**Background**
We supply drives to builders of machine tools and large robots, who bolt them into their own feed axes and joints. They need an AC servo motor with a holding brake and absolute position feedback. Some axes are vertical, so the load must stay up when the power fails.

**Goals**
- 22 Nm at standstill from 16 A, and 76 Nm peak from 57 A.
- 4.5 kW at 3,000 rpm; top speed 4,000 rpm.
- Rotor inertia with brake at most 0.007 kg m².
- Brake holds at least 30 Nm unpowered and releases at 24 V less 10%.
- Position known at switch-on, with whole turns counted while the machine is off.
- Feedback unit exchangeable without disturbing the motor's bearings or brake.

**Constraints**
- Machine interface: 174 mm square flange, pilot Ø114.3, four M12 bolts on Ø200; plain shaft Ø35 over 70 mm, ending 79 mm from the face, for a clamping coupling.
- Shaft end takes 1,960 N radially and 590 N axially.
- Mounting face true to the shaft within 0.1 mm at the bolt circle.
- At most 275 mm behind the mounting face. Connectors on one side, at most 145 mm from the axis; all else within the flange's square.
- At most 28 kg, with lifting points.
- Amplifier supply 400 to 480 V. Existing cables: MIL-DTL-5015 power plug, shell size 22; JN2 bayonet plugs for brake and signal.
- Air to 40 °C, oil at the flange, coolant spray: IP65, thermal class F.
- 5,000 a year. A middle-priced industrial product: cost counts, but after torque and reliability.
- We are a motor maker with winding, machining, pressing and assembly shops, and regular suppliers of castings, forgings, mouldings, sheet metal, springs, rubber, powder metal, electronics and surface treatment.

---

**1. What the shaft end asks of the bearings**

The radial load acts 95 mm ahead of the front bearing's centre, and the bearings stand 166.5 mm apart. The front one carries 1,960 × 261.5 / 166.5 = 3,080 N, the rear one 1,120 N. I choose a 6208 in front and a 6205 behind.

The shaft is 42CrMo4. At the Ø35 step the bending stress is 32 × 1,960 × 70 / (π × 35³) = 33 MPa before notch effects. The circlip groove, Ø37.5 with a lever of 86 mm, sees the same. Even a notch factor of 4 makes that 130 MPa, where quenched and tempered 42CrMo4 bears about 400 MPa in rotating bending. The 590 N of thrust, if rearward, passes through circlip and retainer, at 150 N for each M4 screw. Taken as a Ø45 bar between its bearings, the shaft bows about 0.01 mm, which the 0.7 mm air gap does not notice.

**2. Torque without a gearbox**

The motor drives the axis directly. The rotor is Ø98.6 and the core 76 mm long. At 22 Nm the pull at the rotor's surface is 446 N over 23,500 mm², or 19 kPa, which suits a motor without a fan. A Ø80 rotor at the same pull would need a 115 mm core. The motor would then reach 285 mm behind the face, over the limit.

- **Poles and slots:** eight poles and 36 slots give 72 small cogging steps a turn; 24 slots would give 24 larger ones.
- **Winding:** each phase has twelve coils of nine turns in series. I estimate 1.64 mWb a pole and a winding factor of 0.945, so the flux linkage is 108 × 0.945 × 1.64 mWb = 0.167 Wb. Torque at 16 A is 1.5 × 4 × 0.167 × 22.6 = 22.7 Nm.
- **Wire:** three 1.06 mm wires in parallel carry 6 A/mm².
- **Voltage:** at 4,000 rpm the warm motor generates about 343 V between lines, below the 400 V supply.
- **Magnets:** sixteen N45SH blocks lie buried in the rotor sheets, so no sleeve has to hold them at speed.
- **Inertia:** eight Ø13.5 holes in the rotor core remove about 0.0007 kg m².

**3. The stator is its own outer wall**

A tube round the stator would add a piece, a machined fit and a joint that heat must cross. Instead the octagonal sheets, 174 across flats, are bonded, painted and clamped between the housings by four M6 tie bolts. Peak torque puts 76 / 0.0845 = 900 N on the clamped joints. Four bolts at about 9 kN and a friction of 0.1 hold 3,600 N. Dowels set the position; one hole in the sheets is a slot, which absorbs scatter and unequal expansion.

**4. A brake wrapped round the front bearing**

Behind the bearing, the brake would add 17 mm of length. At the rear it would put dust beside the optics. So its magnet body, Ø152 by Ø96, sits round the bearing hub.

Twelve 87 N springs press a disc with two linings of 62.4 mm mean radius. At a poor friction of 0.28 it holds 12 × 87 × 2 × 0.28 × 0.0624 = 36.5 Nm. Shims set the gap to between 0.2 and 0.25 mm. I estimate that the hot coil at 21.6 V still lifts the armature across 0.45 mm, which leaves room for wear.

The disc floats on a splined hub. The hub's tapered nose enters the disc before the shaft grips in the front bearing, so the fitter can still turn the shaft to find the spline.

**5. One bearing fixed, one free**

The front housing is iron because its seat must grow with the steel bearing. The 6208 is bonded there, with a shoulder ahead and a retainer behind. The brake room's wall is the register from which the pilot and mounting face are turned, which ties them to the bearing seat.

The rear housing is aluminium. A bare Ø52 seat would open by about 0.04 mm over 80 K and let the ring creep. A steel sleeve keeps the fit, and a wave washer loads the floating bearing with 155 N.

**6. Feedback as a separate module**

The code disc runs in two 688 bearings of its own, on a base with a Ø26 spigot. Mounting it straight on the motor shaft would pass the shaft's heat and lengthening to the optics. A PPSU Oldham slider joins the two, with 0.5 mm of end play on each side. The board counts turns from a magnet on the spindle, on battery power.

**7. Keeping oil and coolant out**

An FKM lip seal, 40 × 62 × 7, faces the oil; its lip runs at 8.4 m/s at top speed. The rear plate has a foam gasket with stop washers, the encoder two O-rings, the receptacles nitrile gaskets, and the brake screws bonded seals. Sealant closes the housing joints.

**8. Processes at 5,000 a year**

- Front housing: sand-cast iron, with stock on the turned faces.
- Intermediate ring, rear housing, rear plate and encoder base: die-cast A380 with drafted walls. Aluminium saves mass where the 6208 isn't seated.
- Sheets: 760,000 of each kind a year justify progressive dies.
- Shaft: turned, with a hardened seal track and ground seats.
- Brake hub: pressed and sintered, which forms spline and keyway together; the bore is ground.
- Encoder cap: moulded PBT-GF30, with a slide for the receptacle seat.
- Bought: bearings, seals, magnets, wire, receptacles, code disc, lamp and fasteners.

**9. Leads that allow service**

The three phase leads pass straight through a window in the rear housing and loop under the rear plate, so the power receptacle comes 120 mm off its seat once the short earth lead is unscrewed under that plate. Lifting the plate uncouples the encoder, which can go back half a turn out, so its zero and the refitted earth must be checked afterwards. The brake leads coil in their port and give 45 mm. The signal leads loop over the board, so the cap lifts before its plug is pulled. The motor needs no hoses.

**Assembly**

1. Stack, line, wind and varnish the stator. Build the rotor with its brake hub, balance it, then press on the rear bearing.
2. Fit the front bearing, retainer, finished brake and brake receptacle in the front housing.
3. Energise the brake, turn the hub into the disc, then press the shaft home. Fit circlip and seal.
4. Add the ring, stator and rear housing; tighten the tie bolts.
5. Connect power and earth, then fit gasket, rear plate, slider and encoder.
6. Align the encoder's zero; test insulation, brake, run-out and sealing.

To change the encoder, remove the cap, pull two plugs and undo four M4 screws.

**Check against the brief**

| Target | Verdict |
|---|---|
| 22 Nm at 16 A | 22.7 Nm calculated; to be tested |
| 76 Nm at 57 A | about 79 Nm estimated, a thin margin, and only in short bursts, as the power receptacle is rated at 46 A; their permitted length must be worked out from the contacts' heating; to be tested |
| 4.5 kW, 4,000 rpm | to be tested |
| Supply 400 to 480 V | receptacle rated at 500 V; voltage drop under load to be worked out, winding insulation to be tested |
| Inertia 0.007 kg m² | about 0.006 estimated; to be tested |
| Brake 30 Nm | met by calculation: 36.5 Nm at a friction of 0.28, and about 34.7 Nm with the gap worn to 0.45 mm |
| Release at 21.6 V | to be tested |
| Position and turns kept | provided for; to be tested |
| Encoder exchange | met; the new unit's zero must then be aligned |
| Shaft loads | met for strength, 130 MPa against about 400; bearing life is open, see below |
| Face true to 0.1 mm | about 0.05 estimated; to be tested |
| Flange, shaft, plugs | met: 174 mm square, pilot Ø114.3, four Ø13.5 holes on Ø200; Ø35 over 70 mm, ending at 79 mm; shell size 22 and JN2 |
| 275 mm length | met, 246 mm |
| 145 mm to connectors | met, 129 mm |
| Rest within the flange's square | met, the connectors' bosses aside. The rating label is on one of the stator's slanting faces and reaches 79 mm upward and 79 mm sideways from the axis, where the square allows 87 mm; on the top flat it would stand out by its own 0.2 mm |
| 28 kg | 25 kg specified; my sum of pieces is 24.7 kg; to be weighed |
| Lifting points | met, two M8 threads; DIN 580 eyebolts of that size are rated at 140 kg straight up, against 25 kg |
| IP65 | to be tested |
| Class F at 40 °C | winding about 133 °C estimated; to be tested |
| Cost | not costed |

**Trade-offs and open points**

- With full radial load at a constant 3,000 rpm, the front bearing lasts only about 5,000 hours: (30 / 3.08)³ × 10⁶ / 180,000, with a load rating of about 30 kN. Axes that spend much time slow or stopped get more. Whether that is enough stays open: the buyer must state duty and life, and a longer life at this load needs a larger bearing.
- The front bearing is bonded, so replacing it is workshop work.
- The encoder board may reach about 94 °C, close to the limit of its 105 °C parts. That is an estimate, to be measured at full load in 40 °C air before release; if it runs hotter, the board needs 125 °C parts.
- PPSU takes the heat at the shaft's end, but its wear on the tongues must be proved.

design.py (build123d, millimetres) builds the pieces and their assembly, and ends with product, the parts list, where each made piece names the folder of its shop programs. Its other words: bodies: what moves as one, the first standing still; joins: how the copies of a body hold; joints: a tree, each at 0 in the pose drawn; after: joints that move first; stops: copies that meet at the end of a range; springs: their two ends; cables: drawn only; order: each copy with the way it comes from, and how far; show: about six seconds of the product at work; stands: false if it is held, hung or bolted down; mounted: what a wall, door or bench holds; part_of: the larger machine; in_place: wound, tied or threaded where it sits; carries: the load of its use; yearly: how many are made in a year; spec: the ratings, loads, sizes and flows of such a product; drives: what moves each axis; tools: tool points with their payload; tolerances: datums, sizes and fits that matter, by piece. Part 1 of 3:

FILE: design.py
"""AC servo motor, 22 Nm, 4,000 rpm, 400 V class, with holding brake and absolute encoder.

Each piece has its Z along the shaft, pointing to the rear, and its Y toward the connectors.
Stations (_AT, _END) count from the mounting face.
"""
from functools import cache
from math import atan2, cos, degrees, hypot, radians, sin, sqrt, tan

from build123d import *


# Frame
FRAME = 174
HALF = FRAME / 2
QUARTERS = (0, 90, 180, 270)
DRAFT, CORE_DRAFT, PIN_DRAFT = 1, 2, 1.5
SAND_STOCK, DIE_STOCK = 2.5, 0.5
EDGE_R, FLOOR_R, LEAD_IN, EDGE_BREAK = 2, 1, 0.5, 0.4
PLATE_FOAM, PLATE_GAP, STOP_D = 1.5, 1, 8  # gasket as cut, and the stop washers that leave it 33% squeezed
PLUG_SHEET, PLUG_GAP, SIGNAL_SHEET, SIGNAL_GAP = 0.8, 0.65, 0.5, 0.4  # receptacle gaskets as cut and as squeezed
SLIP, BRAKE_SLIP = 0.03, 0.12  # comes off the spigots that line up the bearings (H7/h6), and off the brake's pilot
BOND_PLAY = 0.03  # round a bearing that is bonded
PITCH = {2.5: 0.45, 3: 0.5, 4: 0.7, 5: 0.8, 6: 1, 8: 1.25}
TAP_DRILL = {2.5: 2.05, 3: 2.5, 4: 3.3, 5: 4.2, 6: 5, 8: 6.8}
CLEARANCE = {2.5: 2.7, 3: 3.4, 4: 4.5, 5: 5.5, 6: 6.6}
DRILL_POINT, REAM_STOCK, REAM_RUNOUT = 140, 0.2, 0.6

# Stations
SHAFT_OUT = 79
FLANGE_T = 12
RING_AT = 54
CORE_AT = 83
SHEET_T, SHEETS = 0.5, 152  # both cores are stacked to length under the press, within half a sheet; the count is nominal
CORE_L = SHEET_T * SHEETS
REAR_AT = CORE_AT + CORE_L
PLATE_AT = 206.5
BASE_AT = 215
CAP_AT = 221
CAP_END = 246

# Front housing; flange, pilot and bolt circle are those of the 174 servo frame
FLANGE_CORNER_D = 230
PILOT_D, PILOT_H = 114.3, 3.2
FRONT_PARTING = 2
PILOT_RECESS = (72, 104)
MOUNT_PCD, MOUNT_HOLE_D, MOUNT_SEAT_W, MOUNT_SEAT_AT = 200, 13.5, 20, 10
FRONT_DRAFT, ROOT_R = 2, 3
SEAT_RIM_R = FLANGE_CORNER_D / 2 - (MOUNT_SEAT_AT - FRONT_PARTING) * tan(radians(FRONT_DRAFT))
SEAT_BREAK_FROM = MOUNT_PCD / 2 + 2  # further in, a chamfer mill would meet the eyebolt's boss
EAR_TOP, EAR_ROOT_R = 50.5, 5
EAR_BOLT = (-79, 41)
EAR_SEAT_D, EAR_SEAT_AT = 11, 7
EYE_X, EYE_AT, EYE_BOSS_X, EYE_BOSS_END, EYE_DEPTH = -52, 20, -61, 29, 13
TOP_PAD = (42, 32, 35)  # half widths at root and end, length
SIDE_PAD = (15, 11, 29)
PAD_R = 5
SPIGOT_D, SPIGOT_H = 160, 3
FRONT_ROOM_D, FLOOR_AT = 155, 10  # the room's turned wall is the register from which pilot and mounting face are cut
SEAL_D, SEAL_W, SEAL_AT, SEAL_STOP_D = 62, 7, -3, 56  # lip seal 40 x 62 x 7
FRONT_BORE, FRONT_OD, FRONT_W, FRONT_AT = 40, 80, 18, 7  # bearing 6208
FRONT_SHOULDER_D, FRONT_RELIEF = 72, 1.5
HUB_END = FRONT_AT + FRONT_W
RETAINER_T, RETAINER_D, RETAINER_PCD, RETAINER_ANGLE, RETAINER_TAP = 2, 95, 88, 45, 10

# Receptacles, all with crimp contacts that click in from behind; power mates with a MIL-DTL-5015 plug of shell size 22, brake and signal with JN2 bayonet plugs
BRAKE_PLUG_AT, BRAKE_PAD_TOP, BRAKE_PAD_W, BRAKE_PORT_D = 38, 94, 26, 16
BRAKE_BASE, BRAKE_HOLES, BRAKE_T = (25.4, 25.4), (18.26, 18.26), 2.5
BRAKE_PAD_R, BRAKE_PAD_BREAK = 3, (BRAKE_PAD_W - BRAKE_BASE[0]) / 2  # the edge is broken as far as the gasket
BRAKE_PINS = ((2.4, 0), (-2.4, 0), (0, 2.4), (0, -2.4))
POWER_PLUG_AT, POWER_PAD_TOP, POWER_PAD_W = 184, 106, 41
POWER_PORT_W, POWER_PORT_R = 34, 13
POWER_PLUG = dict(flange=41.3, holes=31.75, shell=34.9, height=22, thread=25.4 / 18, pin=3.6, thick=2.5, pins=((5, 5), (5, -5), (-5, -5), (-5, 5)))
PLUG_TAP, PLUG_TAIL = 6.5, 6
SIGNAL_PLUG_AT, SIGNAL_PAD_TOP = 236, 40
SIGNAL_BASE, SIGNAL_HOLES, SIGNAL_T, SIGNAL_PORT_D = (39, 19.5), (32, 13), 1.6, 12
SIGNAL_PILOT_D, SIGNAL_PILOT_L, PILOT_WALL = 1.8, 5, 1.8  # blind holes, and the wall that keeps them from the encoder's room
BAYONET_D, BAYONET_H, BAYONET_TAIL, RAMP_OUT, RAMP_H, RAMP_W = 14, 6.9, 3, 0.8, 5, 9
SIGNAL_PINS = [(x, y) for y, row in ((-2.2, (-2, 0, 2)), (0, (-3, -1, 1, 3)), (2.2, (-2, 0, 2))) for x in row]
LABEL, LABEL_AT, LABEL_ANGLE, CAP_LABEL, CAP_LABEL_Y, LABEL_T = (50, 51), 124.5, 45, (51, 19), 6, 0.2  # the angle from the top puts the rating label on a slanting face, inside the flange's square

# Intermediate ring and rear housing
RING_L = CORE_AT - RING_AT
RING_EAR_L, RING_WEB, RING_BORE, CAST_WALL = 24.5, 4, 155, 4.5
EAR_TAP, TIE_TAP = 18, 18
TIE_R, TIE_ANGLE, BOSS_R = 84.5, 22.5, 6.5
DOWEL_D, DOWEL_HOLE_D, DOWEL_PLAY, DOWEL_L, DOWEL_IN = 6, 5.98, 0.02, 20, 8
DOWEL_FLOAT = 0.5  # the stack's second dowel hole is a slot, this much longer toward the first: it clocks, and takes up scatter and warmth
DOWEL_CORES = (24, 30)  # in the ring and in the rear housing they run on, to thin the corners
DOWEL_R, DOWEL_ANGLES = 86, (157.5, 337.5)  # in two free corners, where their bosses stand 6 clear of the winding
REAR_L = PLATE_AT - PLATE_GAP - REAR_AT
REAR_PARTING = POWER_PLUG_AT - REAR_AT
FOOT_X, FOOT_D, FOOT_CORE_D, EYE_CORE_D = 53, 19, 11, 6.6
SAVER, SAVER_D, SAVER_L = (43.5, 82.8), 4, 15  # thins the eyebolt's web from the front
PANEL_W, PANEL_DEPTH = 53, 0.8
REAR_BORE, REAR_OD, REAR_W, REAR_BEARING_AT = 25, 52, 15, 175  # bearing 6205
WAVE_H, WAVE_FREE, WAVE_T, WAVE_OD, WAVE_ID = 2, 4, 0.6, 54, 44  # 155 N as fitted
SLEEVE_D, SLEEVE_PRESS = 58, 0.08  # steel seat of the floating bearing, still 0.03 tight at 100 C
SLEEVE_NOSE = 8  # it tapers clear of the hub beside the stiff web, which would pinch the bearing
FLOAT_PLAY = 0.04  # pressing the sleeve in closes this to 0.01
WEB_FROM = REAR_BEARING_AT + REAR_W + WAVE_H - REAR_AT
WEB_T, REAR_HUB_FROM, RIB_T = 4, 15, 3
WEB_TO = WEB_FROM + WEB_T
SLEEVE_L = WEB_FROM - REAR_HUB_FROM
TIE_SEAT = WEB_TO + 1
PLATE_SPIGOT_D, PLATE_SPIGOT_H, PLATE_HUB_H, RIB_TOP = 34, 4, 7, WEB_TO + 2.5
WINDOW, WINDOW_Y = (40, 28), 65  # the phase leads pass straight through it as the housing goes on
EARTH, EARTH_D, EARTH_TOP, LUG_T, LUG_ANGLE, LOCK_WASHER_T = (-35, 58), 11, WEB_TO + 4, 0.8, 30, 0.5  # the boss is spot-faced and left bare
SENSOR_WAY_D, BASE_WAY_D, SENSOR_WEB_R, SENSOR_WAY_R = 7, 10, 44, 27.5  # the thermistor's plug passes these holes
SENSOR_WIRE, SENSOR_PAIR = 1, 1.4
BUSH_NOSE, BUSH_HEAD, BUSH_SQUEEZE = 3.5, 3.5, 0.35  # the second bush's head lines the hole in the encoder's base

# Red plate
PLATE_L = BASE_AT - PLATE_AT
PLATE_SKIN, PLATE_PAD, PLATE_STEP, PLATE_STEP_L = 3, 0.3, 0.5, 2.4
PLATE_HUB_END = PLATE_HUB_H + PLATE_SPIGOT_H
PLATE_SCREW_R, PLATE_SCREW_ANGLE, PLATE_SEAT, PLATE_SEAT_D, PLATE_TAP = 87, 67.5, 4, 8, 9
BASE_SPIGOT_D, BASE_SPIGOT_H = 26, 4
ORING_BORE, ORING_CORD, GROOVE_W, GROOVE_DEPTH = 80, 1.5, 2, 1.2
GROOVE_R = (ORING_BORE + GROOVE_W) / 2 - 0.1

# Stator
STATOR_BORE, SLOTS, TOOTH_W = 100, 36, 4.4
SLOT_MOUTH, SLOT_FROM, SLOT_TO, SLOT_R = 2.2, 51.2, 72.5, 1.2
LINER_T, CUFF, VARNISH = 0.5, 4.5, 0.02
WEDGE_T, WEDGE_LAP = 0.5, 3.5  # wedge and separator are channels whose legs lap the liner
LINER_FROM = SLOT_FROM + 0.1
COIL_SPAN, LAYERS = 4, ((SLOT_FROM + VARNISH, 63), (63.1, SLOT_TO - SLOT_R))  # each layer from the back of its wedge or separator
COIL_STRAIGHT, COIL_SLANT, COIL_NOSE, NOSE_ANGLE = 5, 10.5, 5.5, 8.6
COIL_FLARE = WEDGE_LAP + 0.4  # the end turns are pressed back, so that the wedges slide in under them
NOSE_R = LAYERS[0][0] + COIL_FLARE
TAPE_T, TAPE_W = 0.25, 10
PAPER_D, BINDING_D = (2 * r / cos(radians(NOSE_ANGLE / 2)) + VARNISH for _, r in LAYERS)
OVERHANG = COIL_STRAIGHT + COIL_SLANT + COIL_NOSE
# Angle of the lead, the phase's coils in each nine slots, radius and height of its jumpers
PHASES = {"U": (100, (0, 1, 5), 69, 2), "V": (90, (0, 4, 5), 63.5, 4.5), "W": (80, (0, 4, 8), 58, 6.5)}
JUMPER = 2
SENSOR_AT, SENSOR_L, SENSOR_T, SENSOR_W = REAR_AT + OVERHANG - COIL_NOSE, 12, 3, 4

# Rotor
AIR_GAP, POLES, POLE_ARC_R = 0.7, 8, 36
ROTOR_R = STATOR_BORE / 2 - AIR_GAP
MAGNET, MAGNET_R, MAGNET_PLAY = (4.5, 30, 37.5), 42.6, 0.1  # two rows stay 1 short of the stack, so the nut never loads them
LIGHT_HOLE_D, LIGHT_HOLE_R = 13.5, 31.5
CORE_SEAT_D, END_PLATE_T, END_PLATE_D = 45, 2, 95
KEY_W, KEY_H, KEY_SUNK, KEY_ANGLE, CORE_KEY_L, HUB_KEY_L = 8, 7, 4, 90, 70, 18  # DIN 6885 A
NUT_THREAD, NUT_PITCH, NUT_D, NUT_W = 40, 1.5, 58, 11  # locknut KMK 8
NUT_AT = REAR_AT + END_PLATE_T

# Shaft; the end takes a coupling of 35 H7
SHAFT_D, SHAFT_USABLE, SHAFT_CHAMFER = 35, 70, 1
SEAL_TRACK_D = 39.9
CLIP_GROOVE_D, CLIP_GROOVE_W, CLIP_T = 37.5, 1.85, 1.75  # DIN 471
HUB_SEAT_D, COLLAR_D, REAR_SHOULDER_D, STUB_D = 47, 52, 31, 11
K5, PRESS = 0.01, 0.04
TONGUE_W, TONGUE_H, TONGUE_LEAD, TONGUE_SLOPE, SHAFT_END = 3, 5, 1, 30, 201

# Brake
# At 120 C and 21.6 V the coil lifts the armature across 0.45, about twice the gap that is set.
BRAKE_OD, BRAKE_ID, MAGNET_BODY_L = 152, 96, 27
COIL_GROOVE, COIL_DEPTH, POT_SKIN, LEAD_SLOT_W, LEAD_SLOT_DEPTH = (112, 134), 22, 0.5, 6, 12
BRAKE_PCD, BRAKE_SCREW_ANGLE, BRAKE_SEAT_D, BRAKE_SEAT_AT, SEAL_WASHER_T, BRAKE_TAP = 143, 30, 10, 6.5, 1, 12
SPRINGS, SPRING_ANGLE, SPRING_POCKET_D = 12, 15, 6.5
SPRING_D, SPRING_WIRE, SPRING_COILS, SPRING_FITTED, SPRING_FREE = 6, 1.2, 9, 17, 21.1
BRAKE_GAP, ARMATURE_T, DISC_T, LINING_T, COUNTER_T, GRIND_STOCK = 0.25, 4.8, 2, 2, 4.8, 0.1
DISC_HOLE_D, DISC_HOLE_R = 10, 42
LINING_OD, LINING_ID, COUNTER_OD, COUNTER_ID, COUNTER_LUG_R = 133.5, 116, 138, 104, 5
SPACER_D, GUIDE_PLAY = 8, 0.4  # the disc runs 0.75 clear of the spacers, which keep it within reach of the hub's nose while it is loose
GAP_SHIM = 0.5  # chosen from 0.1 to 1, in steps of 0.05, to set the gap between 0.2 and 0.25
SPACER_L = BRAKE_GAP + ARMATURE_T + DISC_T + 2 * LINING_T - GAP_SHIM
ARMATURE_AT = FLOOR_AT + MAGNET_BODY_L + BRAKE_GAP
DISC_AT = ARMATURE_AT + ARMATURE_T + LINING_T
COUNTER_AT = DISC_AT + DISC_T + LINING_T
SPLINE_TEETH, SPLINE_D, SPLINE_DEPTH, SPLINE_FLANK, SPLINE_PLAY = 20, 64, 3, 30, 0.15
BRAKE_HUB_AT, BRAKE_HUB_L = 25.5, 27.5  # its nose is through the disc before the shaft grips in the front bearing
HUB_NOSE, HUB_TAPER, PUNCH_LAND = 2, 1, 0.2
COLLAR_AT = BRAKE_HUB_AT + BRAKE_HUB_L

# Encoder
BASE_L = CAP_AT - BASE_AT
CAP_L = CAP_END - CAP_AT
CAP_HALF, CAP_WALL, CAP_FLANGE_T = 37.5, 2, 3
CAP_ROOT_R = CAP_WALL / 2
CAP_FLANGE = ((31, 31), (29, 46), (-30.8, 46))  # one wing of the pinwheel
WELL, WELL_R, WELL_BORE, WELL_H, WELL_TAP = (-25, 40.5), 5.2, 7.6, 9.5, 11.5
CAP_SCREW = (23.5, 41)
SIGNAL_ROOM, SIGNAL_POCKET = (22, 37.8), (2.4, 8)
SPINDLE_D, SMALL_OD, SMALL_W, SMALL_GAP = 8, 16, 5, 4  # bearings 688
SPINDLE_PLAY = 0.02  # the spindle slides into its bearings and is bonded
PRELOAD_H, PRELOAD_FREE, PRELOAD_T, PRELOAD_OD, PRELOAD_ID = 1, 1.7, 0.15, 15.8, 12.8  # 10 N between the outer rings
SMALL_SPACER_L = SMALL_GAP - PRELOAD_H
SMALL_SEAT_D, SMALL_LIP_D, SMALL_LIP = SMALL_OD + BOND_PLAY, 14, 1.5
SMALL_AT = BASE_AT - BASE_SPIGOT_H
SMALL_END = SMALL_AT + 2 * SMALL_W + SMALL_GAP
SLIDER_D, SLIDER_WEB, SLIDER_PLAY = 12, 2, 0.5  # the play at each end takes up the stack's tolerance
SLIDER_SLOT = TONGUE_W - 0.04  # slides on the tongues without backlash
SLIDER_SKIRT, SLIDER_FLOAT, SKIRT_D, SKIRT_L = 2, 0.3, 14.5, 3.5  # a skirt round the shaft's stub keeps the slider near the axis
SLIDER_AT = SHAFT_END - TONGUE_H + SLIDER_PLAY - SLIDER_SKIRT
SLIDER_L = SLIDER_SKIRT + 2 * TONGUE_H + SLIDER_WEB
SPINDLE_AT = SHAFT_END + SLIDER_WEB + 2 * SLIDER_PLAY
E_CLIP_D, E_CLIP_T = 6, 0.7
CODE_AT, CODE_D, CODE_BORE, CODE_T, CODE_HUB_D = 229, 44, 12, 1, 20
COUNT_MAGNET_D, COUNT_MAGNET_H, GLUE_PLAY = 6, 2.5, 0.05  # turns are counted from this magnet
TRACK_R, TRACK_ANGLE, LAMP_AT = 18.5, 180, 222.5
LAMP_D, LAMP_H, LAMP_FLANGE_D, LAMP_LEGS, LAMP_LEG_L = 4.7, 5.2, 5.4, 2.54, 3  # TO-46 can with a lens
HOLDER_D, HOLDER_SUNK, HOLDER_FLOOR, HOLDER_RIM, HOLDER_SLOT = 8, 1.5, 2, 1, 4
BOARD_AT, BOARD_D, BOARD_T, BOARD_NOTCH = 231.5, 64, 1.6, 7
POST_R, POST_D, POST_ANGLES, POST_TAP = 27.5, 6.5, (45, 135, 225, 315), 6
SOCKETS = {"Signal": (6, 90, 17), "Sensor": (2, 270, 15), "Lamp": (2, 180, 15)}  # ways, angle, radius
SOCKET_PITCH, SOCKET_DEPTH, SOCKET_H = 1.25, 4.05, 4.25  # JST GH
PLUG_H, LATCH_L, LATCH_W, LATCH_H = 3, 1.2, 2, 0.4
BASE_FLOOR, BASE_ROOM_D = 3, 72
HOLDER_AT = BASE_AT + BASE_FLOOR - HOLDER_SUNK

ON_BASE = (Align.CENTER, Align.CENTER, Align.MIN)
UNDER = (Align.CENTER, Align.CENTER, Align.MAX)


def polar(r, angle):
    return r * cos(radians(angle)), r * sin(radians(angle))


def turn(point, angle):
    return polar(hypot(*point), degrees(atan2(point[1], point[0])) + angle)


def pinwheel(*points):
    """The points, repeated in each quarter."""
    return [turn(p, q) for q in QUARTERS for p in points]


def square(side, other=None):
    return [(x * side / 2, y * (other or side) / 2) for x, y in ((1, 1), (-1, 1), (-1, -1), (1, -1))]


def facing(height, station, x=0, side=1):
    """A plane on the connector side (side -1: the underside), looking outward."""
    return Plane((x, side * height, station), x_dir=(1, 0, 0), z_dir=(0, side, 0))


def level(z, way=1):
    return Plane((0, 0, z), x_dir=(1, 0, 0), z_dir=(0, 0, way))


MOUNT_HOLES = pinwheel(polar(MOUNT_PCD / 2, 45))
EAR_BOLTS = pinwheel(EAR_BOLT)
TIE_BOLTS = pinwheel(polar(TIE_R, TIE_ANGLE))
DOWELS = [polar(DOWEL_R, a) for a in DOWEL_ANGLES]
STACK_BOSSES = [(p, BOSS_R - 0.5) for p in TIE_BOLTS + DOWELS]
RETAINER_SCREWS = pinwheel(polar(RETAINER_PCD / 2, RETAINER_ANGLE))
BRAKE_SCREWS = pinwheel(polar(BRAKE_PCD / 2, BRAKE_SCREW_ANGLE))
SPRING_POCKETS = [polar(BRAKE_PCD / 2, SPRING_ANGLE + k * 360 / SPRINGS) for k in range(SPRINGS)]
PLATE_SCREWS = pinwheel(polar(PLATE_SCREW_R, PLATE_SCREW_ANGLE))
WELLS = pinwheel(WELL)
CAP_SCREWS = pinwheel(CAP_SCREW)
POSTS = [polar(POST_R, a) for a in POST_ANGLES]
LAMP = polar(TRACK_R, TRACK_ANGLE)
SLOT_PITCH = 360 / SLOTS
POLE_ANGLES = [(k + 0.5) * 360 / POLES for k in range(POLES)]
DISC_HOLES = [polar(DISC_HOLE_R, k * 720 / SPLINE_TEETH) for k in range(SPLINE_TEETH // 2)]


# Sketches and hole shapes that several pieces share

def section(*points):
    """A half section (radius, z), to be revolved."""
    with BuildSketch(Plane.XZ) as sketch:
        Polygon(*points, align=None)
    return sketch.sketch


def spigot(d, end, root):
    """Outline (radius, z) of a spigot for a bore of d, from its chamfered end to its root."""
    r = (d - SLIP) / 2
    return [(r - LEAD_IN, end), (r, end + LEAD_IN), (r, root)]


def band(outer, inner, z0, z1):
    return section((inner / 2, z0), (outer / 2, z0), (outer / 2, z1), (inner / 2, z1))


def disc(d, plane, at=((0, 0),)):
    with BuildSketch(plane) as sketch:
        with Locations(*at):
            Circle(d / 2)
    return sketch.sketch


def octagon_points(half):
    flat = half * tan(radians(22.5))
    return pinwheel((half, -flat), (half, flat))


def octagon(half, plane, r=EDGE_R):
    with BuildSketch(plane) as sketch:
        Polygon(*octagon_points(half), align=None)
        fillet(sketch.vertices(), r)
    return sketch.sketch


def eared_octagon(plane, side=HALF):
    """The frame's octagon with a bolt rib at every second corner; its flats lie at side."""
    diagonal = HALF * sqrt(2)
    roots = pinwheel((diagonal - EAR_TOP, -EAR_TOP))
    with BuildSketch(plane) as sketch:
        Polygon(*pinwheel((diagonal - EAR_TOP, -EAR_TOP), (side, -EAR_TOP), (side, diagonal - side)), align=None)
        corners = sketch.vertices()
        inner = [v for v in corners if any(hypot(v.X - x, v.Y - y) < 0.1 for x, y in roots)]
        fillet([v for v in corners if v not in inner], EDGE_R + 1)
        fillet([v for v in sketch.vertices() if any(hypot(v.X - x, v.Y - y) < 0.1 for x, y in roots)], EAR_ROOT_R)
    return sketch.sketch


def room(half, plane, bosses, r=2.5):
    """An octagonal pocket that goes round the bosses (centre, radius) on its wall."""
    with BuildSketch(plane) as sketch:
        Polygon(*octagon_points(half), align=None)
        for (x, y), size in bosses:
            with Locations((x, y * plane.y_dir.Y)):
                Circle(size, mode=Mode.SUBTRACT)
        fillet(sketch.vertices(), r)
    return sketch.sketch


def pocket(sketch, depth):
    """A drafted pocket with a blend round its floor."""
    with BuildPart() as core:
        extrude(sketch, depth, taper=CORE_DRAFT)
        way = sketch.face().normal_at()
        fillet(max(core.faces(), key=lambda f: f.center().dot(way)).edges(), FLOOR_R)
    return core.part


def cored(d, depth):
    """A hole as its core pin leaves it, going down from z = 0."""
    with BuildPart() as pin:
        Cone(d / 2 - depth * tan(radians(PIN_DRAFT)), d / 2, depth, align=UNDER)
    return pin.part


@cache
def drilled(d, depth):
    """A blind hole with the drill's point, going down from z = 0."""
    with BuildPart() as hole:
        revolve(section((0, 0), (0, -depth - d / 2 / tan(radians(DRILL_POINT / 2))), (d / 2, -depth), (d / 2, 0)), Axis.Z)
    return hole.part


def drill_depth(size, depth):
    return depth + 2.5 * PITCH[size]


@cache
def tapped(size, depth):
    with BuildPart() as hole:
        add(drilled(TAP_DRILL[size], drill_depth(size, depth)))
        Cylinder(size / 2, depth, align=UNDER)
    return hole.part


@cache
def reamed(d, depth):
    with BuildPart() as hole:
        add(drilled(round(d - REAM_STOCK, 1), depth + REAM_RUNOUT))
        Cylinder(d / 2, depth, align=UNDER)
    return hole.part


def spots(plane, points):
    return [plane.location * Pos(x, y) for x, y in points]


def on_face(z, points, way=1):
    """Places at points (X, Y) of a face that looks along way."""
    return [Pos(x, y, z) * Rot(0 if way > 0 else 180, 0, 0) for x, y in points]


def edges_at(builder, z):
    return builder.edges().filter_by(lambda e: abs(e.bounding_box().min.Z - z) < 1e-3 and abs(e.bounding_box().max.Z - z) < 1e-3)


# Housings

def flange_outline(plane):
    with BuildSketch(plane) as flange:
        Rectangle(FRAME, FRAME)
        Circle(FLANGE_CORNER_D / 2, mode=Mode.INTERSECT)
        fillet(flange.vertices(), 4)
    return flange.sketch


@cache
def front_casting():
    length, flange = RING_AT + SAND_STOCK, flange_outline(level(FRONT_PARTING))
    with BuildPart() as casting:
        # Flange and body with a blend between them, trimmed to the drafted square
        Box(2 * FRAME, 2 * FRAME, FLANGE_T, align=ON_BASE)
        extrude(eared_octagon(level(FLANGE_T), HALF + 8), length - FLANGE_T, taper=DRAFT)
        fillet([e for e in edges_at(casting, FLANGE_T) if e.length < FRAME], ROOT_R)
        extrude(flange, length, taper=FRONT_DRAFT, mode=Mode.INTERSECT)
        sides = casting.faces().filter_by(lambda f: f.bounding_box().min.Z < FRONT_PARTING + 1e-3 and f.bounding_box().max.Z > FRONT_PARTING + 1)
        rims = [e for f in sides for e in f.edges() if e.bounding_box().min.Z > FLANGE_T - 0.1 and e.bounding_box().min.Z < length - 0.1]
        fillet(list(set(rims)), EDGE_R)
        # Eyebolt boss
        with BuildPart() as boss:
            with BuildSketch(level(FLANGE_T - 3)):
                Polygon((EYE_BOSS_X, 55), (-30, 55), (-30, HALF - 0.2), (EYE_BOSS_X, HALF - 0.2), align=None)
            extrude(amount=EYE_BOSS_END - FLANGE_T + 3, taper=DRAFT)
            fillet(edges_at(boss, EYE_BOSS_END).sort_by(Axis.X)[0], 5)
            fillet([e for e in boss.faces().sort_by(Axis.Y)[-1].edges() if e.bounding_box().max.Z > FLANGE_T and e.center().X < -35], 1.5)
        # Shallow pads on the top and on both sides
        for (root, end, reach), angle in ((TOP_PAD, 0), (SIDE_PAD, 90), (SIDE_PAD, 270)):
            crown = Plane((0, HALF, FRONT_PARTING), x_dir=(-1, 0, 0), z_dir=(0, cos(radians(DRAFT)), sin(radians(DRAFT))))
            with BuildSketch(Plane(Rot(0, 0, angle) * crown.location)) as pad:
                Polygon((root, 0), (end, reach - FRONT_PARTING), (-end, reach - FRONT_PARTING), (-root, 0), align=None)
                fillet(pad.vertices().group_by(Axis.Y)[-1], PAD_R)
            extrude(amount=-6)
        # Pad of the brake receptacle
        with BuildSketch(facing(HALF - 4, BRAKE_PLUG_AT)):
            RectangleRounded(BRAKE_PAD_W, BRAKE_PAD_W, BRAKE_PAD_R)
        extrude(amount=BRAKE_PAD_TOP + SAND_STOCK - HALF + 4)
        with BuildSketch(facing(HALF - 2.5, BRAKE_PLUG_AT)):
            RectangleRounded(BRAKE_PAD_W + 5, BRAKE_PAD_W + 5, 5.5)
        extrude(amount=4.5, taper=32)
        # Stock on the mounting face, and the pilot
        extrude(flange, -SAND_STOCK - FRONT_PARTING, taper=DRAFT)
        extrude(disc(PILOT_D + 2 * SAND_STOCK, level(-SAND_STOCK, -1)), PILOT_H, taper=FRONT_DRAFT)
        with BuildSketch(Plane.XZ) as recess:
            inner, outer = (d / 2 for d in PILOT_RECESS)
            Polygon((inner, -PILOT_H - SAND_STOCK), (outer, -PILOT_H - SAND_STOCK), (outer - 1, FRONT_PARTING), (inner + 1, FRONT_PARTING), align=None)
            fillet(recess.vertices().group_by(Axis.Y)[-1], ROOT_R)
        revolve(axis=Axis.Z, mode=Mode.SUBTRACT)
        # Brake room round the bearing hub
        floor, hub, wall = FLOOR_AT + SAND_STOCK, BRAKE_ID / 2 + SAND_STOCK, FRONT_ROOM_D / 2 - SAND_STOCK
        with BuildSketch(Plane.XZ) as hollow:
            Polygon((0, -PILOT_H - SAND_STOCK), (SEAL_STOP_D / 2 - 2, -PILOT_H - SAND_STOCK), (SEAL_STOP_D / 2 - 2.5, FRONT_PARTING), (SEAL_STOP_D / 2 - 2, FRONT_AT + 2),
                    (FRONT_OD / 2 - 2.5, FRONT_AT + 2), (FRONT_OD / 2 - 2, HUB_END + SAND_STOCK), (hub - 0.5, HUB_END + SAND_STOCK), (hub, floor),
                    (wall - 0.6, floor), (wall + 0.6, length), (0, length), align=None)
            fillet([v for v in hollow.vertices() if abs(v.Y - floor) < 0.1 or abs(v.Y - FRONT_AT - 2) < 0.1 and v.X > 30], ROOT_R)
        revolve(axis=Axis.Z, mode=Mode.SUBTRACT)
    return casting.part


FRONT_BORES = [(SPIGOT_D / 2 + LEAD_IN, RING_AT), (SPIGOT_D / 2, RING_AT - LEAD_IN), (SPIGOT_D / 2, RING_AT - SPIGOT_H - 1)]
FRONT_SEAT_R = (FRONT_OD + BOND_PLAY) / 2
FRONT_SEAT = [(FRONT_SEAT_R + LEAD_IN, HUB_END), (FRONT_SEAT_R, HUB_END - LEAD_IN), (FRONT_SEAT_R, FRONT_AT), (FRONT_SHOULDER_D / 2, FRONT_AT),
              (FRONT_SHOULDER_D / 2, FRONT_AT - FRONT_RELIEF), (SEAL_STOP_D / 2, FRONT_AT - FRONT_RELIEF), (SEAL_STOP_D / 2, SEAL_AT + SEAL_W)]
SEAL_SEAT = [(SEAL_D / 2 + LEAD_IN, -PILOT_H), (SEAL_D / 2, LEAD_IN - PILOT_H), (SEAL_D / 2, SEAL_AT + SEAL_W)]
PILOT = [(PILOT_D / 2 - LEAD_IN, -PILOT_H), (PILOT_D / 2, LEAD_IN - PILOT_H), (PILOT_D / 2, 0)]


def make_front_housing():
    hub = (BRAKE_ID - BRAKE_SLIP) / 2
    with BuildPart() as housing:
        add(front_casting())
        # Turned faces, bearing seat, seal seat and brake seat
        revolve(section((0, -20), (FRAME, -20), (FRAME, 0), *PILOT[::-1], *SEAL_SEAT, *FRONT_SEAT[::-1], (hub - LEAD_IN, HUB_END), (hub, HUB_END - LEAD_IN), (hub, FLOOR_AT),
                        (FRONT_ROOM_D / 2, FLOOR_AT), (FRONT_ROOM_D / 2, FRONT_BORES[-1][1]), *FRONT_BORES[::-1], (FRAME, RING_AT), (FRAME, 70), (0, 70)), Axis.Z, mode=Mode.SUBTRACT)
        # Mounting holes and their seats
        with BuildSketch(level(MOUNT_SEAT_AT)):
            with PolarLocations(MOUNT_PCD / 2 + 15, 4, 45):
                SlotCenterToCenter(30, MOUNT_SEAT_W)
        extrude(amount=RING_AT, mode=Mode.SUBTRACT)
        extrude(disc(MOUNT_HOLE_D, level(0), MOUNT_HOLES), FLANGE_T, mode=Mode.SUBTRACT)
        # Bolts to the ring and to the brake, sunk in the mounting face
        with Locations(*on_face(0, EAR_BOLTS, -1)):
            CounterBoreHole(CLEARANCE[6] / 2, EAR_SEAT_D / 2, EAR_SEAT_AT, RING_AT)
        with Locations(*on_face(0, BRAKE_SCREWS, -1)):
            CounterBoreHole(CLEARANCE[5] / 2, BRAKE_SEAT_D / 2, BRAKE_SEAT_AT, FLOOR_AT)
        # Broken edges: the rim of the mounting face, the mouths of its holes, and the open ends and flanks of the bolt seats
        chamfer(edges_at(housing, 0).filter_by(lambda e: hypot(*tuple(e @ 0)[:2]) > PILOT_D / 2 + LEAD_IN), EDGE_BREAK)
        with Locations(*on_face(MOUNT_SEAT_AT, MOUNT_HOLES)):
            Cone(MOUNT_HOLE_D / 2, MOUNT_HOLE_D / 2 + EDGE_BREAK, EDGE_BREAK, align=UNDER, mode=Mode.SUBTRACT)
        revolve(section((SEAT_RIM_R - 2 * EDGE_BREAK, MOUNT_SEAT_AT + EDGE_BREAK), (SEAT_RIM_R + EDGE_BREAK, MOUNT_SEAT_AT - 2 * EDGE_BREAK),
                        (SEAT_RIM_R + EDGE_BREAK, MOUNT_SEAT_AT + EDGE_BREAK)), Axis.Z, mode=Mode.SUBTRACT)
        for q in QUARTERS:
            with BuildSketch(Plane.YZ.rotated((0, 0, 45 + q)).offset(SEAT_BREAK_FROM)):
                with Locations((0, FLANGE_T - EDGE_BREAK / 2)):
                    Trapezoid(MOUNT_SEAT_W + 4 * EDGE_BREAK, 3 * EDGE_BREAK, 45, rotation=180)
            extrude(amount=MOUNT_SEAT_W, mode=Mode.SUBTRACT)
        with Locations(*on_face(HUB_END, RETAINER_SCREWS)):
            add(tapped(4, RETAINER_TAP), mode=Mode.SUBTRACT)
        # Seat of the brake receptacle, and the eyebolt hole
        pad = facing(BRAKE_PAD_TOP, BRAKE_PLUG_AT)
        extrude(disc(2 * BRAKE_PAD_W, pad), 10, mode=Mode.SUBTRACT)
        chamfer(housing.faces().sort_by(Axis.Y)[-1].edges(), BRAKE_PAD_BREAK)
        extrude(disc(BRAKE_PORT_D, pad), FRONT_ROOM_D / 2 - 2 - BRAKE_PAD_TOP, mode=Mode.SUBTRACT)
        with Locations(*spots(pad, square(*BRAKE_HOLES))):
            add(tapped(3, PLUG_TAP), mode=Mode.SUBTRACT)
        with Locations(facing(HALF, EYE_AT, EYE_X)):
            add(tapped(8, EYE_DEPTH), mode=Mode.SUBTRACT)
            Cone(4, 5, 1, align=UNDER, mode=Mode.SUBTRACT)
    return housing.part


@cache
def ring_casting():
    length = RING_L + DIE_STOCK
    ear_bosses = [(p, BOSS_R + 1.5) for p in pinwheel((EAR_BOLT[0] - 2.5, EAR_BOLT[1] - 1.5))]
    with BuildPart() as casting:
        extrude(eared_octagon(level(-DIE_STOCK)), length + DIE_STOCK, taper=DRAFT)
        # The bolt ribs end short of the stator, in a blend
        for q in QUARTERS:
            with BuildSketch(Plane.XZ.rotated((0, 0, 45 + q))) as end:
                wall, tip = HALF - 1, HALF + 8
                Polygon((wall, length + 1), (wall, RING_EAR_L), (tip, RING_EAR_L), (tip, RING_EAR_L - 4), (tip + 5, RING_EAR_L - 4), (tip + 5, length + 1), align=None)
                fillet([v for v in end.vertices() if abs(v.Y - RING_EAR_L) < 0.1], 2.5)
            extrude(amount=45, both=True, mode=Mode.SUBTRACT)
        extrude(octagon(HALF, level(-DIE_STOCK), EDGE_R + 1), length + DIE_STOCK, taper=DRAFT)
        # Spigot, pocket and bore
        extrude(disc(SPIGOT_D + 2 * DIE_STOCK, level(-DIE_STOCK, -1)), SPIGOT_H, taper=CORE_DRAFT)
        add(pocket(room(HALF - CAST_WALL, level(length, -1), STACK_BOSSES + ear_bosses), length - RING_WEB), mode=Mode.SUBTRACT)
        add(ring_core(), mode=Mode.SUBTRACT)
        with Locations(*on_face(length, DOWELS)):
            add(cored(DOWEL_D - 0.4, DOWEL_CORES[0]), mode=Mode.SUBTRACT)
    return casting.part


def ring_core():
    with BuildPart() as core:
        extrude(disc(RING_BORE - 2 * DIE_STOCK, level(-SPIGOT_H - DIE_STOCK)), RING_WEB + SPIGOT_H + DIE_STOCK, taper=CORE_DRAFT)
    return core.part


RING_SPIGOT = spigot(SPIGOT_D, -SPIGOT_H, 0)


def make_intermediate_ring():
    with BuildPart() as ring:
        add(ring_casting())
        revolve(section((0, -10), (FRAME, -10), (FRAME, 0), *RING_SPIGOT[::-1], (RING_BORE / 2, -SPIGOT_H), (RING_BORE / 2, RING_L), (FRAME, RING_L), (FRAME, 40), (0, 40)), Axis.Z, mode=Mode.SUBTRACT)
        with Locations(*on_face(0, EAR_BOLTS, -1)):
            add(tapped(6, EAR_TAP), mode=Mode.SUBTRACT)
        with Locations(*on_face(RING_L, TIE_BOLTS)):
            add(tapped(6, TIE_TAP), mode=Mode.SUBTRACT)
            Hole(TAP_DRILL[6] / 2)
        with Locations(*on_face(RING_L, DOWELS)):
            add(reamed(DOWEL_HOLE_D, DOWEL_IN + 1), mode=Mode.SUBTRACT)
    return ring.part


@cache
def rear_casting():
    length, half = REAR_L + DIE_STOCK, HALF - CAST_WALL
    with BuildPart() as casting:
        extrude(octagon(HALF, level(REAR_PARTING)), length - REAR_PARTING, taper=DRAFT)
        extrude(octagon(HALF, level(REAR_PARTING, -1)), REAR_PARTING + DIE_STOCK, taper=DRAFT)
        # Shallow panels on the corner faces, behind the parting line
        for q in QUARTERS:
            with BuildSketch(Plane.XZ.rotated((0, 0, 45 + q))):
                Polygon((HALF + 0.1, REAR_PARTING + 1), (HALF + 1, length), (HALF - PANEL_DEPTH, length), align=None)
            extrude(amount=PANEL_W / 2, both=True, mode=Mode.SUBTRACT)
        # Boss of the power receptacle, widest at the parting line
        with BuildSketch(facing(HALF - 3, REAR_PARTING)) as boss:
            side, lean = POWER_PAD_W / 2, POWER_PAD_W / 2 * tan(radians(DRAFT))
            Polygon((side, 0), (side - lean, side), (lean - side, side), (-side, 0), (lean - side, -side), (side - lean, -side), align=None)
            fillet([v for v in boss.vertices() if abs(v.Y) > 1], 4)
        extrude(amount=POWER_PAD_TOP + DIE_STOCK - HALF + 3)
        fillet([e for e in casting.edges(Select.NEW) if HALF - 1 < e.center().Y < HALF + 0.1 and abs(e.center().X) < POWER_PAD_W], 1.2)
        # Foot, and at the opposite corner its twin for an eyebolt
        for way in (1, -1):
            extrude(disc(FOOT_D, facing(HALF, REAR_PARTING, way * FOOT_X, way)), -28)
        fillet(casting.edges().filter_by(GeomType.CIRCLE).filter_by(lambda e: abs(e.radius - FOOT_D / 2) < 0.01), 1)
        # A web ties the eyebolt's boss to the top flat
        for way in (1, -1):
            with BuildSketch(level(REAR_PARTING, way)):
                Polygon(*[(x, way * y) for x, y in ((30, HALF - 0.1), (30, HALF - 22), (FOOT_X, HALF - 22), (FOOT_X, HALF - 0.1))], align=None)
            extrude(amount=FOOT_D / 2 - 0.3, dir=(0, 0, way), taper=DRAFT)
        with Locations(*on_face(REAR_PARTING - FOOT_D / 2, [SAVER], -1)):
            add(cored(SAVER_D, SAVER_L), mode=Mode.SUBTRACT)
        # Winding room and bearing hub
        add(pocket(room(half, level(-DIE_STOCK), STACK_BOSSES), WEB_FROM + DIE_STOCK), mode=Mode.SUBTRACT)
        with Locations(*on_face(-DIE_STOCK, DOWELS, -1)):
            add(cored(DOWEL_D - 0.4, DOWEL_CORES[1]), mode=Mode.SUBTRACT)
        extrude(disc(SLEEVE_D + 2 * CAST_WALL + 2, level(WEB_FROM, -1)), WEB_FROM - REAR_HUB_FROM + DIE_STOCK, taper=CORE_DRAFT)
        extrude(disc(SLEEVE_D - 2 * DIE_STOCK, level(REAR_HUB_FROM - DIE_STOCK)), WEB_FROM - REAR_HUB_FROM, taper=DRAFT, mode=Mode.SUBTRACT)
        # Ribbed pocket under the red plate
        rear_bosses = [(p, BOSS_R + 1) for p in TIE_BOLTS] + [(p, BOSS_R) for p in PLATE_SCREWS]
        add(pocket(room(half, level(length, -1), rear_bosses), length - WEB_TO), mode=Mode.SUBTRACT)
        extrude(disc(PLATE_SPIGOT_D + 2 * CAST_WALL, level(WEB_TO)), RIB_TOP + DIE_STOCK - WEB_TO, taper=CORE_DRAFT)
        with BuildSketch(level(WEB_TO)):
            with PolarLocations(50, 4, 45):
                Rectangle(66, RIB_T + 0.5)
            with PolarLocations(50, 2):
                Rectangle(66, RIB_T + 0.5)
        extrude(amount=RIB_TOP - 0.2 - WEB_TO, taper=CORE_DRAFT)
        extrude(disc(EARTH_D, level(WEB_TO), [EARTH]), EARTH_TOP + DIE_STOCK - WEB_TO, taper=CORE_DRAFT)
        with BuildSketch(level(WEB_TO)):
            with Locations((0, WINDOW_Y)):
                RectangleRounded(*WINDOW, 4)
            with Locations((0, -SENSOR_WEB_R)):
                Circle(SENSOR_WAY_D / 2)
        extrude(amount=-WEB_T, taper=CORE_DRAFT, mode=Mode.SUBTRACT)
        extrude(disc(PLATE_SPIGOT_D - 2 * DIE_STOCK, level(RIB_TOP + DIE_STOCK, -1)), RIB_TOP - WEB_FROM + 2 * DIE_STOCK, taper=CORE_DRAFT, mode=Mode.SUBTRACT)
        add([power_port(), boss_core(FOOT_CORE_D, -1), boss_core(EYE_CORE_D, 1)], mode=Mode.SUBTRACT)
    return casting.part


def power_port():
    with BuildPart() as port:
        with BuildSketch(facing(POWER_PAD_TOP + DIE_STOCK, REAR_PARTING)):
            RectangleRounded(POWER_PORT_W, POWER_PORT_W, POWER_PORT_R)
        extrude(amount=WINDOW_Y + WINDOW[1] / 2 - 3.5 - POWER_PAD_TOP - DIE_STOCK, taper=PIN_DRAFT)
    return port.part


def boss_core(d, side):
    """The hole in the foot or its twin, cored down to the slanted wall"""
    with BuildPart() as core:
        with Locations(facing(HALF, REAR_PARTING, side * FOOT_X, side)):
            add(cored(d, 28))
        extrude(octagon(HALF - 1.5, level(0)), REAR_L, mode=Mode.SUBTRACT)
    return core.part


REAR_SEAT_R = SLEEVE_D / 2
REAR_SEAT = [(REAR_SEAT_R + LEAD_IN, REAR_HUB_FROM), (REAR_SEAT_R, REAR_HUB_FROM + LEAD_IN), (REAR_SEAT_R, WEB_FROM), (PLATE_SPIGOT_D / 2, WEB_FROM)]


def make_rear_housing():
    with BuildPart() as housing:
        add(rear_casting())
        revolve(section((0, -5), (FRAME, -5), (FRAME, 0), (REAR_OD, 0), (REAR_OD, REAR_HUB_FROM), *REAR_SEAT, (PLATE_SPIGOT_D / 2, RIB_TOP - LEAD_IN),
                        (PLATE_SPIGOT_D / 2 + LEAD_IN, RIB_TOP), (PLATE_SPIGOT_D, RIB_TOP), (PLATE_SPIGOT_D, REAR_L), (FRAME, REAR_L), (FRAME, 55), (0, 55)), Axis.Z, mode=Mode.SUBTRACT)
        with Locations(*on_face(REAR_L, TIE_BOLTS)):
            CounterBoreHole(CLEARANCE[6] / 2, EAR_SEAT_D / 2, REAR_L - TIE_SEAT, REAR_L)
        with Locations(*on_face(0, DOWELS, -1)):
            add(reamed(DOWEL_HOLE_D, DOWEL_IN + 1), mode=Mode.SUBTRACT)
        with Locations(*on_face(REAR_L, PLATE_SCREWS)):
            add(tapped(4, PLATE_TAP), mode=Mode.SUBTRACT)
        extrude(disc(EARTH_D, level(EARTH_TOP), [EARTH]), DIE_STOCK, mode=Mode.SUBTRACT)
        extrude(disc(4, level(WEB_FROM), [EARTH]), EARTH_TOP - WEB_FROM, mode=Mode.SUBTRACT)
        pad = facing(POWER_PAD_TOP, REAR_PARTING)
        extrude(disc(2 * POWER_PAD_W, pad), 5, mode=Mode.SUBTRACT)
        with Locations(*spots(pad, square(POWER_PLUG["holes"]))):
            add(tapped(3, PLUG_TAP), mode=Mode.SUBTRACT)
        with Locations(facing(HALF, REAR_PARTING, FOOT_X)):
            add(tapped(8, EYE_DEPTH), mode=Mode.SUBTRACT)
    return housing.part


SLEEVE_OUTSIDE = [((SLEEVE_D + SLEEVE_PRESS) / 2 - 0.3, SLEEVE_L), ((SLEEVE_D + SLEEVE_PRESS) / 2, SLEEVE_L - SLEEVE_NOSE), ((SLEEVE_D + SLEEVE_PRESS) / 2, 0)]
SLEEVE_BORE_R, WAVE_ROOM_R, WAVE_ROOM_AT = (REAR_OD + FLOAT_PLAY) / 2, WAVE_OD / 2 + 0.25, SLEEVE_L - WAVE_FREE - 0.5
SLEEVE_INSIDE = [(WAVE_ROOM_R, SLEEVE_L), (WAVE_ROOM_R, WAVE_ROOM_AT), (SLEEVE_BORE_R, WAVE_ROOM_AT), (SLEEVE_BORE_R, LEAD_IN), (SLEEVE_BORE_R + LEAD_IN, 0)]


def make_bearing_sleeve():
    """The rear bearing slides in it, and its step keeps the wave washer in the housing"""
    with BuildPart() as sleeve:
        revolve(section(*SLEEVE_OUTSIDE[::-1], *SLEEVE_INSIDE), Axis.Z)
    return sleeve.part


def wings(plane):
    """Outline of the encoder's flange: four wings, each with a well and a cap screw."""
    with BuildSketch(plane) as sketch:
        Polygon(*pinwheel(*CAP_FLANGE), align=None)
        fillet(sketch.vertices(), 4)
    return sketch.sketch


def oring_groove(top):
    return band(2 * GROOVE_R + GROOVE_W, 2 * GROOVE_R - GROOVE_W, top - GROOVE_DEPTH, top)

@cache
def plate_casting():
    skin, under = PLATE_L - PLATE_PAD, PLATE_L - PLATE_PAD - PLATE_SKIN
    with BuildPart() as casting:
        extrude(octagon(HALF - 0.3, level(-DIE_STOCK)), skin - PLATE_STEP_L + DIE_STOCK, taper=DRAFT * 1.5)
        extrude(octagon(HALF - 0.3 - PLATE_STEP, level(skin - PLATE_STEP_L)), PLATE_STEP_L, taper=CORE_DRAFT)
        chamfer(edges_at(casting, skin), 0.5)
        extrude(wings(level(skin)), PLATE_PAD + DIE_STOCK, taper=CORE_DRAFT)
        # Pocket, hub, ribs and screw bosses underneath
        add(pocket(room(HALF - CAST_WALL, level(-DIE_STOCK), [(p, BOSS_R) for p in PLATE_SCREWS]), under + DIE_STOCK), mode=Mode.SUBTRACT)
        with BuildSketch(level(under, -1)):
            with PolarLocations(50, 4, 45):
                Rectangle(66, RIB_T - 0.5)
        extrude(amount=under - 1, taper=CORE_DRAFT)
        extrude(disc(PLATE_SPIGOT_D + 2 * DIE_STOCK + 1, level(under, -1)), under + PLATE_HUB_END + DIE_STOCK, taper=CORE_DRAFT)
        with Locations(*on_face(under, WELLS, -1)):
            Cone(4.5, 4, under + PLATE_HUB_H - 0.5, align=ON_BASE)
        extrude(disc(BASE_SPIGOT_D - 2 * DIE_STOCK, level(PLATE_L + DIE_STOCK, -1)), PLATE_L + PLATE_HUB_END + 2 * DIE_STOCK, taper=CORE_DRAFT, mode=Mode.SUBTRACT)
        extrude(disc(SENSOR_WAY_D + 4, level(under, -1), [(0, SENSOR_WAY_R)]), under + WEB_T - PLATE_L, taper=CORE_DRAFT)
        extrude(disc(SENSOR_WAY_D, level(PLATE_L + DIE_STOCK, -1), [(0, SENSOR_WAY_R)]), WEB_T + DIE_STOCK, taper=CORE_DRAFT, mode=Mode.SUBTRACT)
    return casting.part


PLATE_SPIGOT = spigot(PLATE_SPIGOT_D, -PLATE_HUB_END, -PLATE_HUB_H)


def make_red_plate():
    with BuildPart() as plate:
        add(plate_casting())
        revolve(section((0, -15), (30, -15), (30, -PLATE_HUB_H), *PLATE_SPIGOT[::-1], (BASE_SPIGOT_D / 2, -PLATE_HUB_END), (BASE_SPIGOT_D / 2, PLATE_L - LEAD_IN),
                        (BASE_SPIGOT_D / 2 + LEAD_IN, PLATE_L), (FRAME, PLATE_L), (FRAME, 15), (0, 15)), Axis.Z, mode=Mode.SUBTRACT)
        revolve(band(2 * FRAME, 140, -5, 0), Axis.Z, mode=Mode.SUBTRACT)
        revolve(oring_groove(PLATE_L), Axis.Z, mode=Mode.SUBTRACT)
        with Locations(*on_face(PLATE_L, PLATE_SCREWS)):
            CounterBoreHole(CLEARANCE[4] / 2, PLATE_SEAT_D / 2, PLATE_L - PLATE_SEAT, PLATE_L)
        with Locations(*on_face(PLATE_L, WELLS)):
            add(tapped(4, WELL_TAP), mode=Mode.SUBTRACT)
    return plate.part


def make_plate_gasket():
    """Closed-cell silicone foam; it passes inside the screws, and a keyhole at each keeps its stop washer."""
    with BuildPart() as gasket:
        with BuildSketch():
            add(octagon(HALF - 0.6, level(0)))
            add(room(HALF - CAST_WALL - 1, level(0), [(p, BOSS_R + 1) for p in PLATE_SCREWS]), mode=Mode.SUBTRACT)
            with PolarLocations(PLATE_SCREW_R, 4, PLATE_SCREW_ANGLE):
                Circle(STOP_D / 2, mode=Mode.SUBTRACT)
                Rectangle(10, STOP_D - 3, align=(Align.MIN, Align.CENTER), mode=Mode.SUBTRACT)
        extrude(amount=PLATE_FOAM)
    return gasket.part


def label(width, height):
    with BuildPart() as film:
        with BuildSketch():
            RectangleRounded(width, height, 2)
        extrude(amount=LABEL_T)
    return film.part


def make_label():
    return label(*LABEL)


def make_encoder_label():
    return label(*CAP_LABEL)


# Stator

def slot_half(r, inset=0):
    """Half the width of a slot between parallel teeth."""
    a = radians(SLOT_PITCH / 2)
    return r * tan(a) - (TOOTH_W / 2 + inset) / cos(a)


def slot_outline():
    """Corners (r, across, radius) of one slot, from the bore round to the bore."""
    side = [(STATOR_BORE / 2 - 1, SLOT_MOUTH / 2, 0), (SLOT_FROM, SLOT_MOUTH / 2, 0), (SLOT_FROM, slot_half(SLOT_FROM), 0), (SLOT_TO, slot_half(SLOT_TO), SLOT_R)]
    return [(r, -w, k) for r, w, k in side] + side[::-1]


def make_stator_lamination():
    with BuildSketch() as slot:
        Polygon(*[p[:2] for p in slot_outline()], align=None)
        fillet(slot.vertices().group_by(Axis.X)[-1], SLOT_R)
    with BuildPart() as sheet:
        with BuildSketch():
            add(octagon(HALF, Plane.XY))
            Circle(STATOR_BORE / 2, mode=Mode.SUBTRACT)
            with PolarLocations(0, SLOTS):
                add(slot.sketch, mode=Mode.SUBTRACT)
            with Locations(*TIE_BOLTS):
                Circle(CLEARANCE[6] / 2, mode=Mode.SUBTRACT)
            with Locations(DOWELS[0]):
                Circle((DOWEL_D + DOWEL_PLAY) / 2, mode=Mode.SUBTRACT)
            with Locations(DOWELS[1]):
                SlotCenterToCenter(DOWEL_FLOAT, DOWEL_D + DOWEL_PLAY, DOWEL_ANGLES[1], mode=Mode.SUBTRACT)
        extrude(amount=SHEET_T)
    return sheet.part


def liner_section():
    with BuildSketch() as liner:
        for inset, mode in ((VARNISH, Mode.ADD), (VARNISH + LINER_T, Mode.SUBTRACT)):
            a, b = LINER_FROM, SLOT_TO - inset
            with BuildSketch(mode=mode) as shape:
                Polygon((a, -slot_half(a, inset)), (b, -slot_half(b, inset)), (b, slot_half(b, inset)), (a, slot_half(a, inset)), align=None)
                fillet(shape.vertices().group_by(Axis.X)[-1], SLOT_R - inset)
    return liner.sketch


def make_slot_liner():
    with BuildPart() as liner:
        extrude(liner_section(), CORE_L + 2 * CUFF)
    return liner.part


def channel_section(r):
    """A channel that closes the liner at radius r, with its legs lying outward along the liner's walls."""
    with BuildSketch() as channel:
        for inset, mode in ((0, Mode.ADD), (WEDGE_T, Mode.SUBTRACT)):
            side = [(x, slot_half(x, 2 * VARNISH + LINER_T + inset)) for x in (r + inset, r + WEDGE_LAP)]
            with BuildSketch(mode=mode) as shape:
                Polygon(*[(x, -y) for x, y in side], *side[::-1], align=None)
                fillet(shape.vertices().group_by(Axis.X)[0], WEDGE_T + 0.1 - inset)
    return channel.sketch


def make_slot_wedge():
    with BuildPart() as wedge:
        extrude(channel_section(LAYERS[0][0]), CORE_L + 2 * CUFF)
    return wedge.part


def make_slot_separator():
    """Parts the two coils of a slot."""
    with BuildPart() as separator:
        extrude(channel_section(LAYERS[1][0]), CORE_L + 2 * CUFF)
    return separator.part


def bundle(r0, r1, z, angle, spread, inset=0):
    """Section of a bundle of wires: in the slot, or spread out in the overhang."""
    half = (lambda r: r * tan(radians(NOSE_ANGLE / 2))) if spread else (lambda r: slot_half(r, 2 * VARNISH + LINER_T + inset))
    with BuildSketch(level(z).rotated((0, 0, angle))) as sketch:
        Polygon((r0, -half(r0)), (r1, -half(r1)), (r1, half(r1)), (r0, half(r0)), align=None)
    return sketch.sketch


@cache
def lap_coil():
    """Nine turns of 3 x 1.06 mm wire, drawn as one bundle, with its noses on the X axis"""
    side, reach = COIL_SPAN * SLOT_PITCH / 2, COIL_STRAIGHT + COIL_SLANT
    steps = [(reach, 0, True), (reach - COIL_SLANT / 2, 0.5, True), (COIL_STRAIGHT, 1, False)]
    rows = [(-z, f, s) for z, f, s in steps] + [(CORE_L + z, f, s) for z, f, s in steps[::-1]]
    with BuildPart() as coil:
        for (r0, r1), way in zip(LAYERS, (-1, 1)):
            loft([bundle(r0 + COIL_FLARE, r1, z, way * f * side, spread) for z, f, spread in rows], ruled=True)
            # The wires between the legs of the wedge or separator
            extrude(bundle(r0 + WEDGE_T + VARNISH, r0 + COIL_FLARE + 1, -CUFF, way * side, False, WEDGE_T + VARNISH), CORE_L + 2 * CUFF, dir=(0, 0, 1))
        for z, way in ((-reach, -1), (CORE_L + reach, 1)):
            extrude(bundle(NOSE_R, LAYERS[1][1], z, 0, True), COIL_NOSE, dir=(0, 0, way))
        for z in (-OVERHANG, CORE_L + OVERHANG):
            chamfer([e for e in edges_at(coil, z) if e.length < 15], 1.5)
    return coil.part


def phase_noses(phase):
    """Angles of the twelve coils of a phase, from its lead to the star point."""
    lead, pattern = PHASES[phase][:2]
    return [lead + q + k * SLOT_PITCH for q in QUARTERS for k in pattern]


def make_phase(phase):
    """The coils' alternating sense isn't drawn, and each jumper is one body with its glass sleeve"""
    r, height = PHASES[phase][2:]
    noses, top = phase_noses(phase), CORE_L + OVERHANG
    # Each coil's start and finish rise from its nose; jumpers put the coils in series
    with BuildPart() as jumpers:
        with Locations(*[Rot(0, 0, a + way * NOSE_ANGLE / 4) * Pos(r, 0, top) for a in noses for way in (-1, 1)]):
            Box(JUMPER, JUMPER, height + JUMPER / 2, align=ON_BASE)
        for a, b in zip(noses, noses[1:]):
            with BuildSketch(Plane.XZ.rotated((0, 0, a + NOSE_ANGLE / 4))):
                with Locations((r, top + height)):
                    Rectangle(0.8 * JUMPER, 0.8 * JUMPER)
            revolve(axis=Axis.Z, revolution_arc=b - a - NOSE_ANGLE / 2)
    with BuildPart() as winding:
        add([*jumpers.solids(), *[lap_coil().solid().rotate(Axis.Z, a) for a in noses]], clean=False)
    return winding.part


def make_tape(d):
    """A turn of tape in or round the end turns; the tabs that fold down between the coils' noses aren't drawn"""
    with BuildPart() as tape:
        revolve(band(d + 2 * TAPE_T, d, -TAPE_W / 2, TAPE_W / 2), Axis.Z)
    return tape.part


def make_phase_u():
    return make_phase("U")


def make_phase_v():
    return make_phase("V")


def make_phase_w():
    return make_phase("W")


# Rotor

def keyed_bore(d, play):
    with BuildSketch() as bore:
        Circle((d + play) / 2)
        with PolarLocations(d / 2, 1, KEY_ANGLE):
            RectangleRounded(2 * (KEY_H - KEY_SUNK + 0.3), KEY_W + 0.05, 0.3)
    return bore.sketch


def pole_corner():
    """Radius at which two pole arcs meet."""
    a, centre = radians(180 / POLES), ROTOR_R - POLE_ARC_R
    return centre * cos(a) + sqrt(POLE_ARC_R ** 2 - (centre * sin(a)) ** 2)


def make_rotor_lamination():
    with BuildPart() as sheet:
        with BuildSketch():
            with BuildLine():
                half = 180 / POLES
                for a in POLE_ANGLES:
                    ThreePointArc(polar(pole_corner(), a - half), polar(ROTOR_R, a), polar(pole_corner(), a + half))
            make_face()
            add(keyed_bore(CORE_SEAT_D, 0.05), mode=Mode.SUBTRACT)
            with PolarLocations(MAGNET_R, POLES, POLE_ANGLES[0]):
                RectangleRounded(MAGNET[0] + 2 * MAGNET_PLAY, MAGNET[1] + 2 * MAGNET_PLAY, 0.4, mode=Mode.SUBTRACT)
            with PolarLocations(LIGHT_HOLE_R, POLES, POLE_ANGLES[0]):
                Circle(LIGHT_HOLE_D / 2, mode=Mode.SUBTRACT)
        extrude(amount=SHEET_T)
    return sheet.part


def make_rotor_end_plate():
    with BuildPart() as plate:
        extrude(disc(END_PLATE_D, level(0)), END_PLATE_T)
        extrude(keyed_bore(CORE_SEAT_D, 0.1), END_PLATE_T, mode=Mode.SUBTRACT)
    return plate.part


def make_magnet():
    with BuildPart() as magnet:
        Box(*MAGNET, align=ON_BASE)
        chamfer(magnet.edges().filter_by(Axis.Z), 0.3)
    return magnet.part


def step_up(d, z, c=LEAD_IN):
    return [(d / 2 - c, z), (d / 2, z + c)]


def step_down(d, z, c=LEAD_IN):
    return [(d / 2, z - c), (d / 2 - c, z)]


SEAL_TRACK_AT = SHAFT_USABLE - SHAFT_OUT
CORE_SEAT_AT, CORE_SEAT_END = CORE_AT - END_PLATE_T, NUT_AT - 0.7
THREAD_END = NUT_AT + NUT_W + 1
CENTRE_D = 6.7  # centre hole
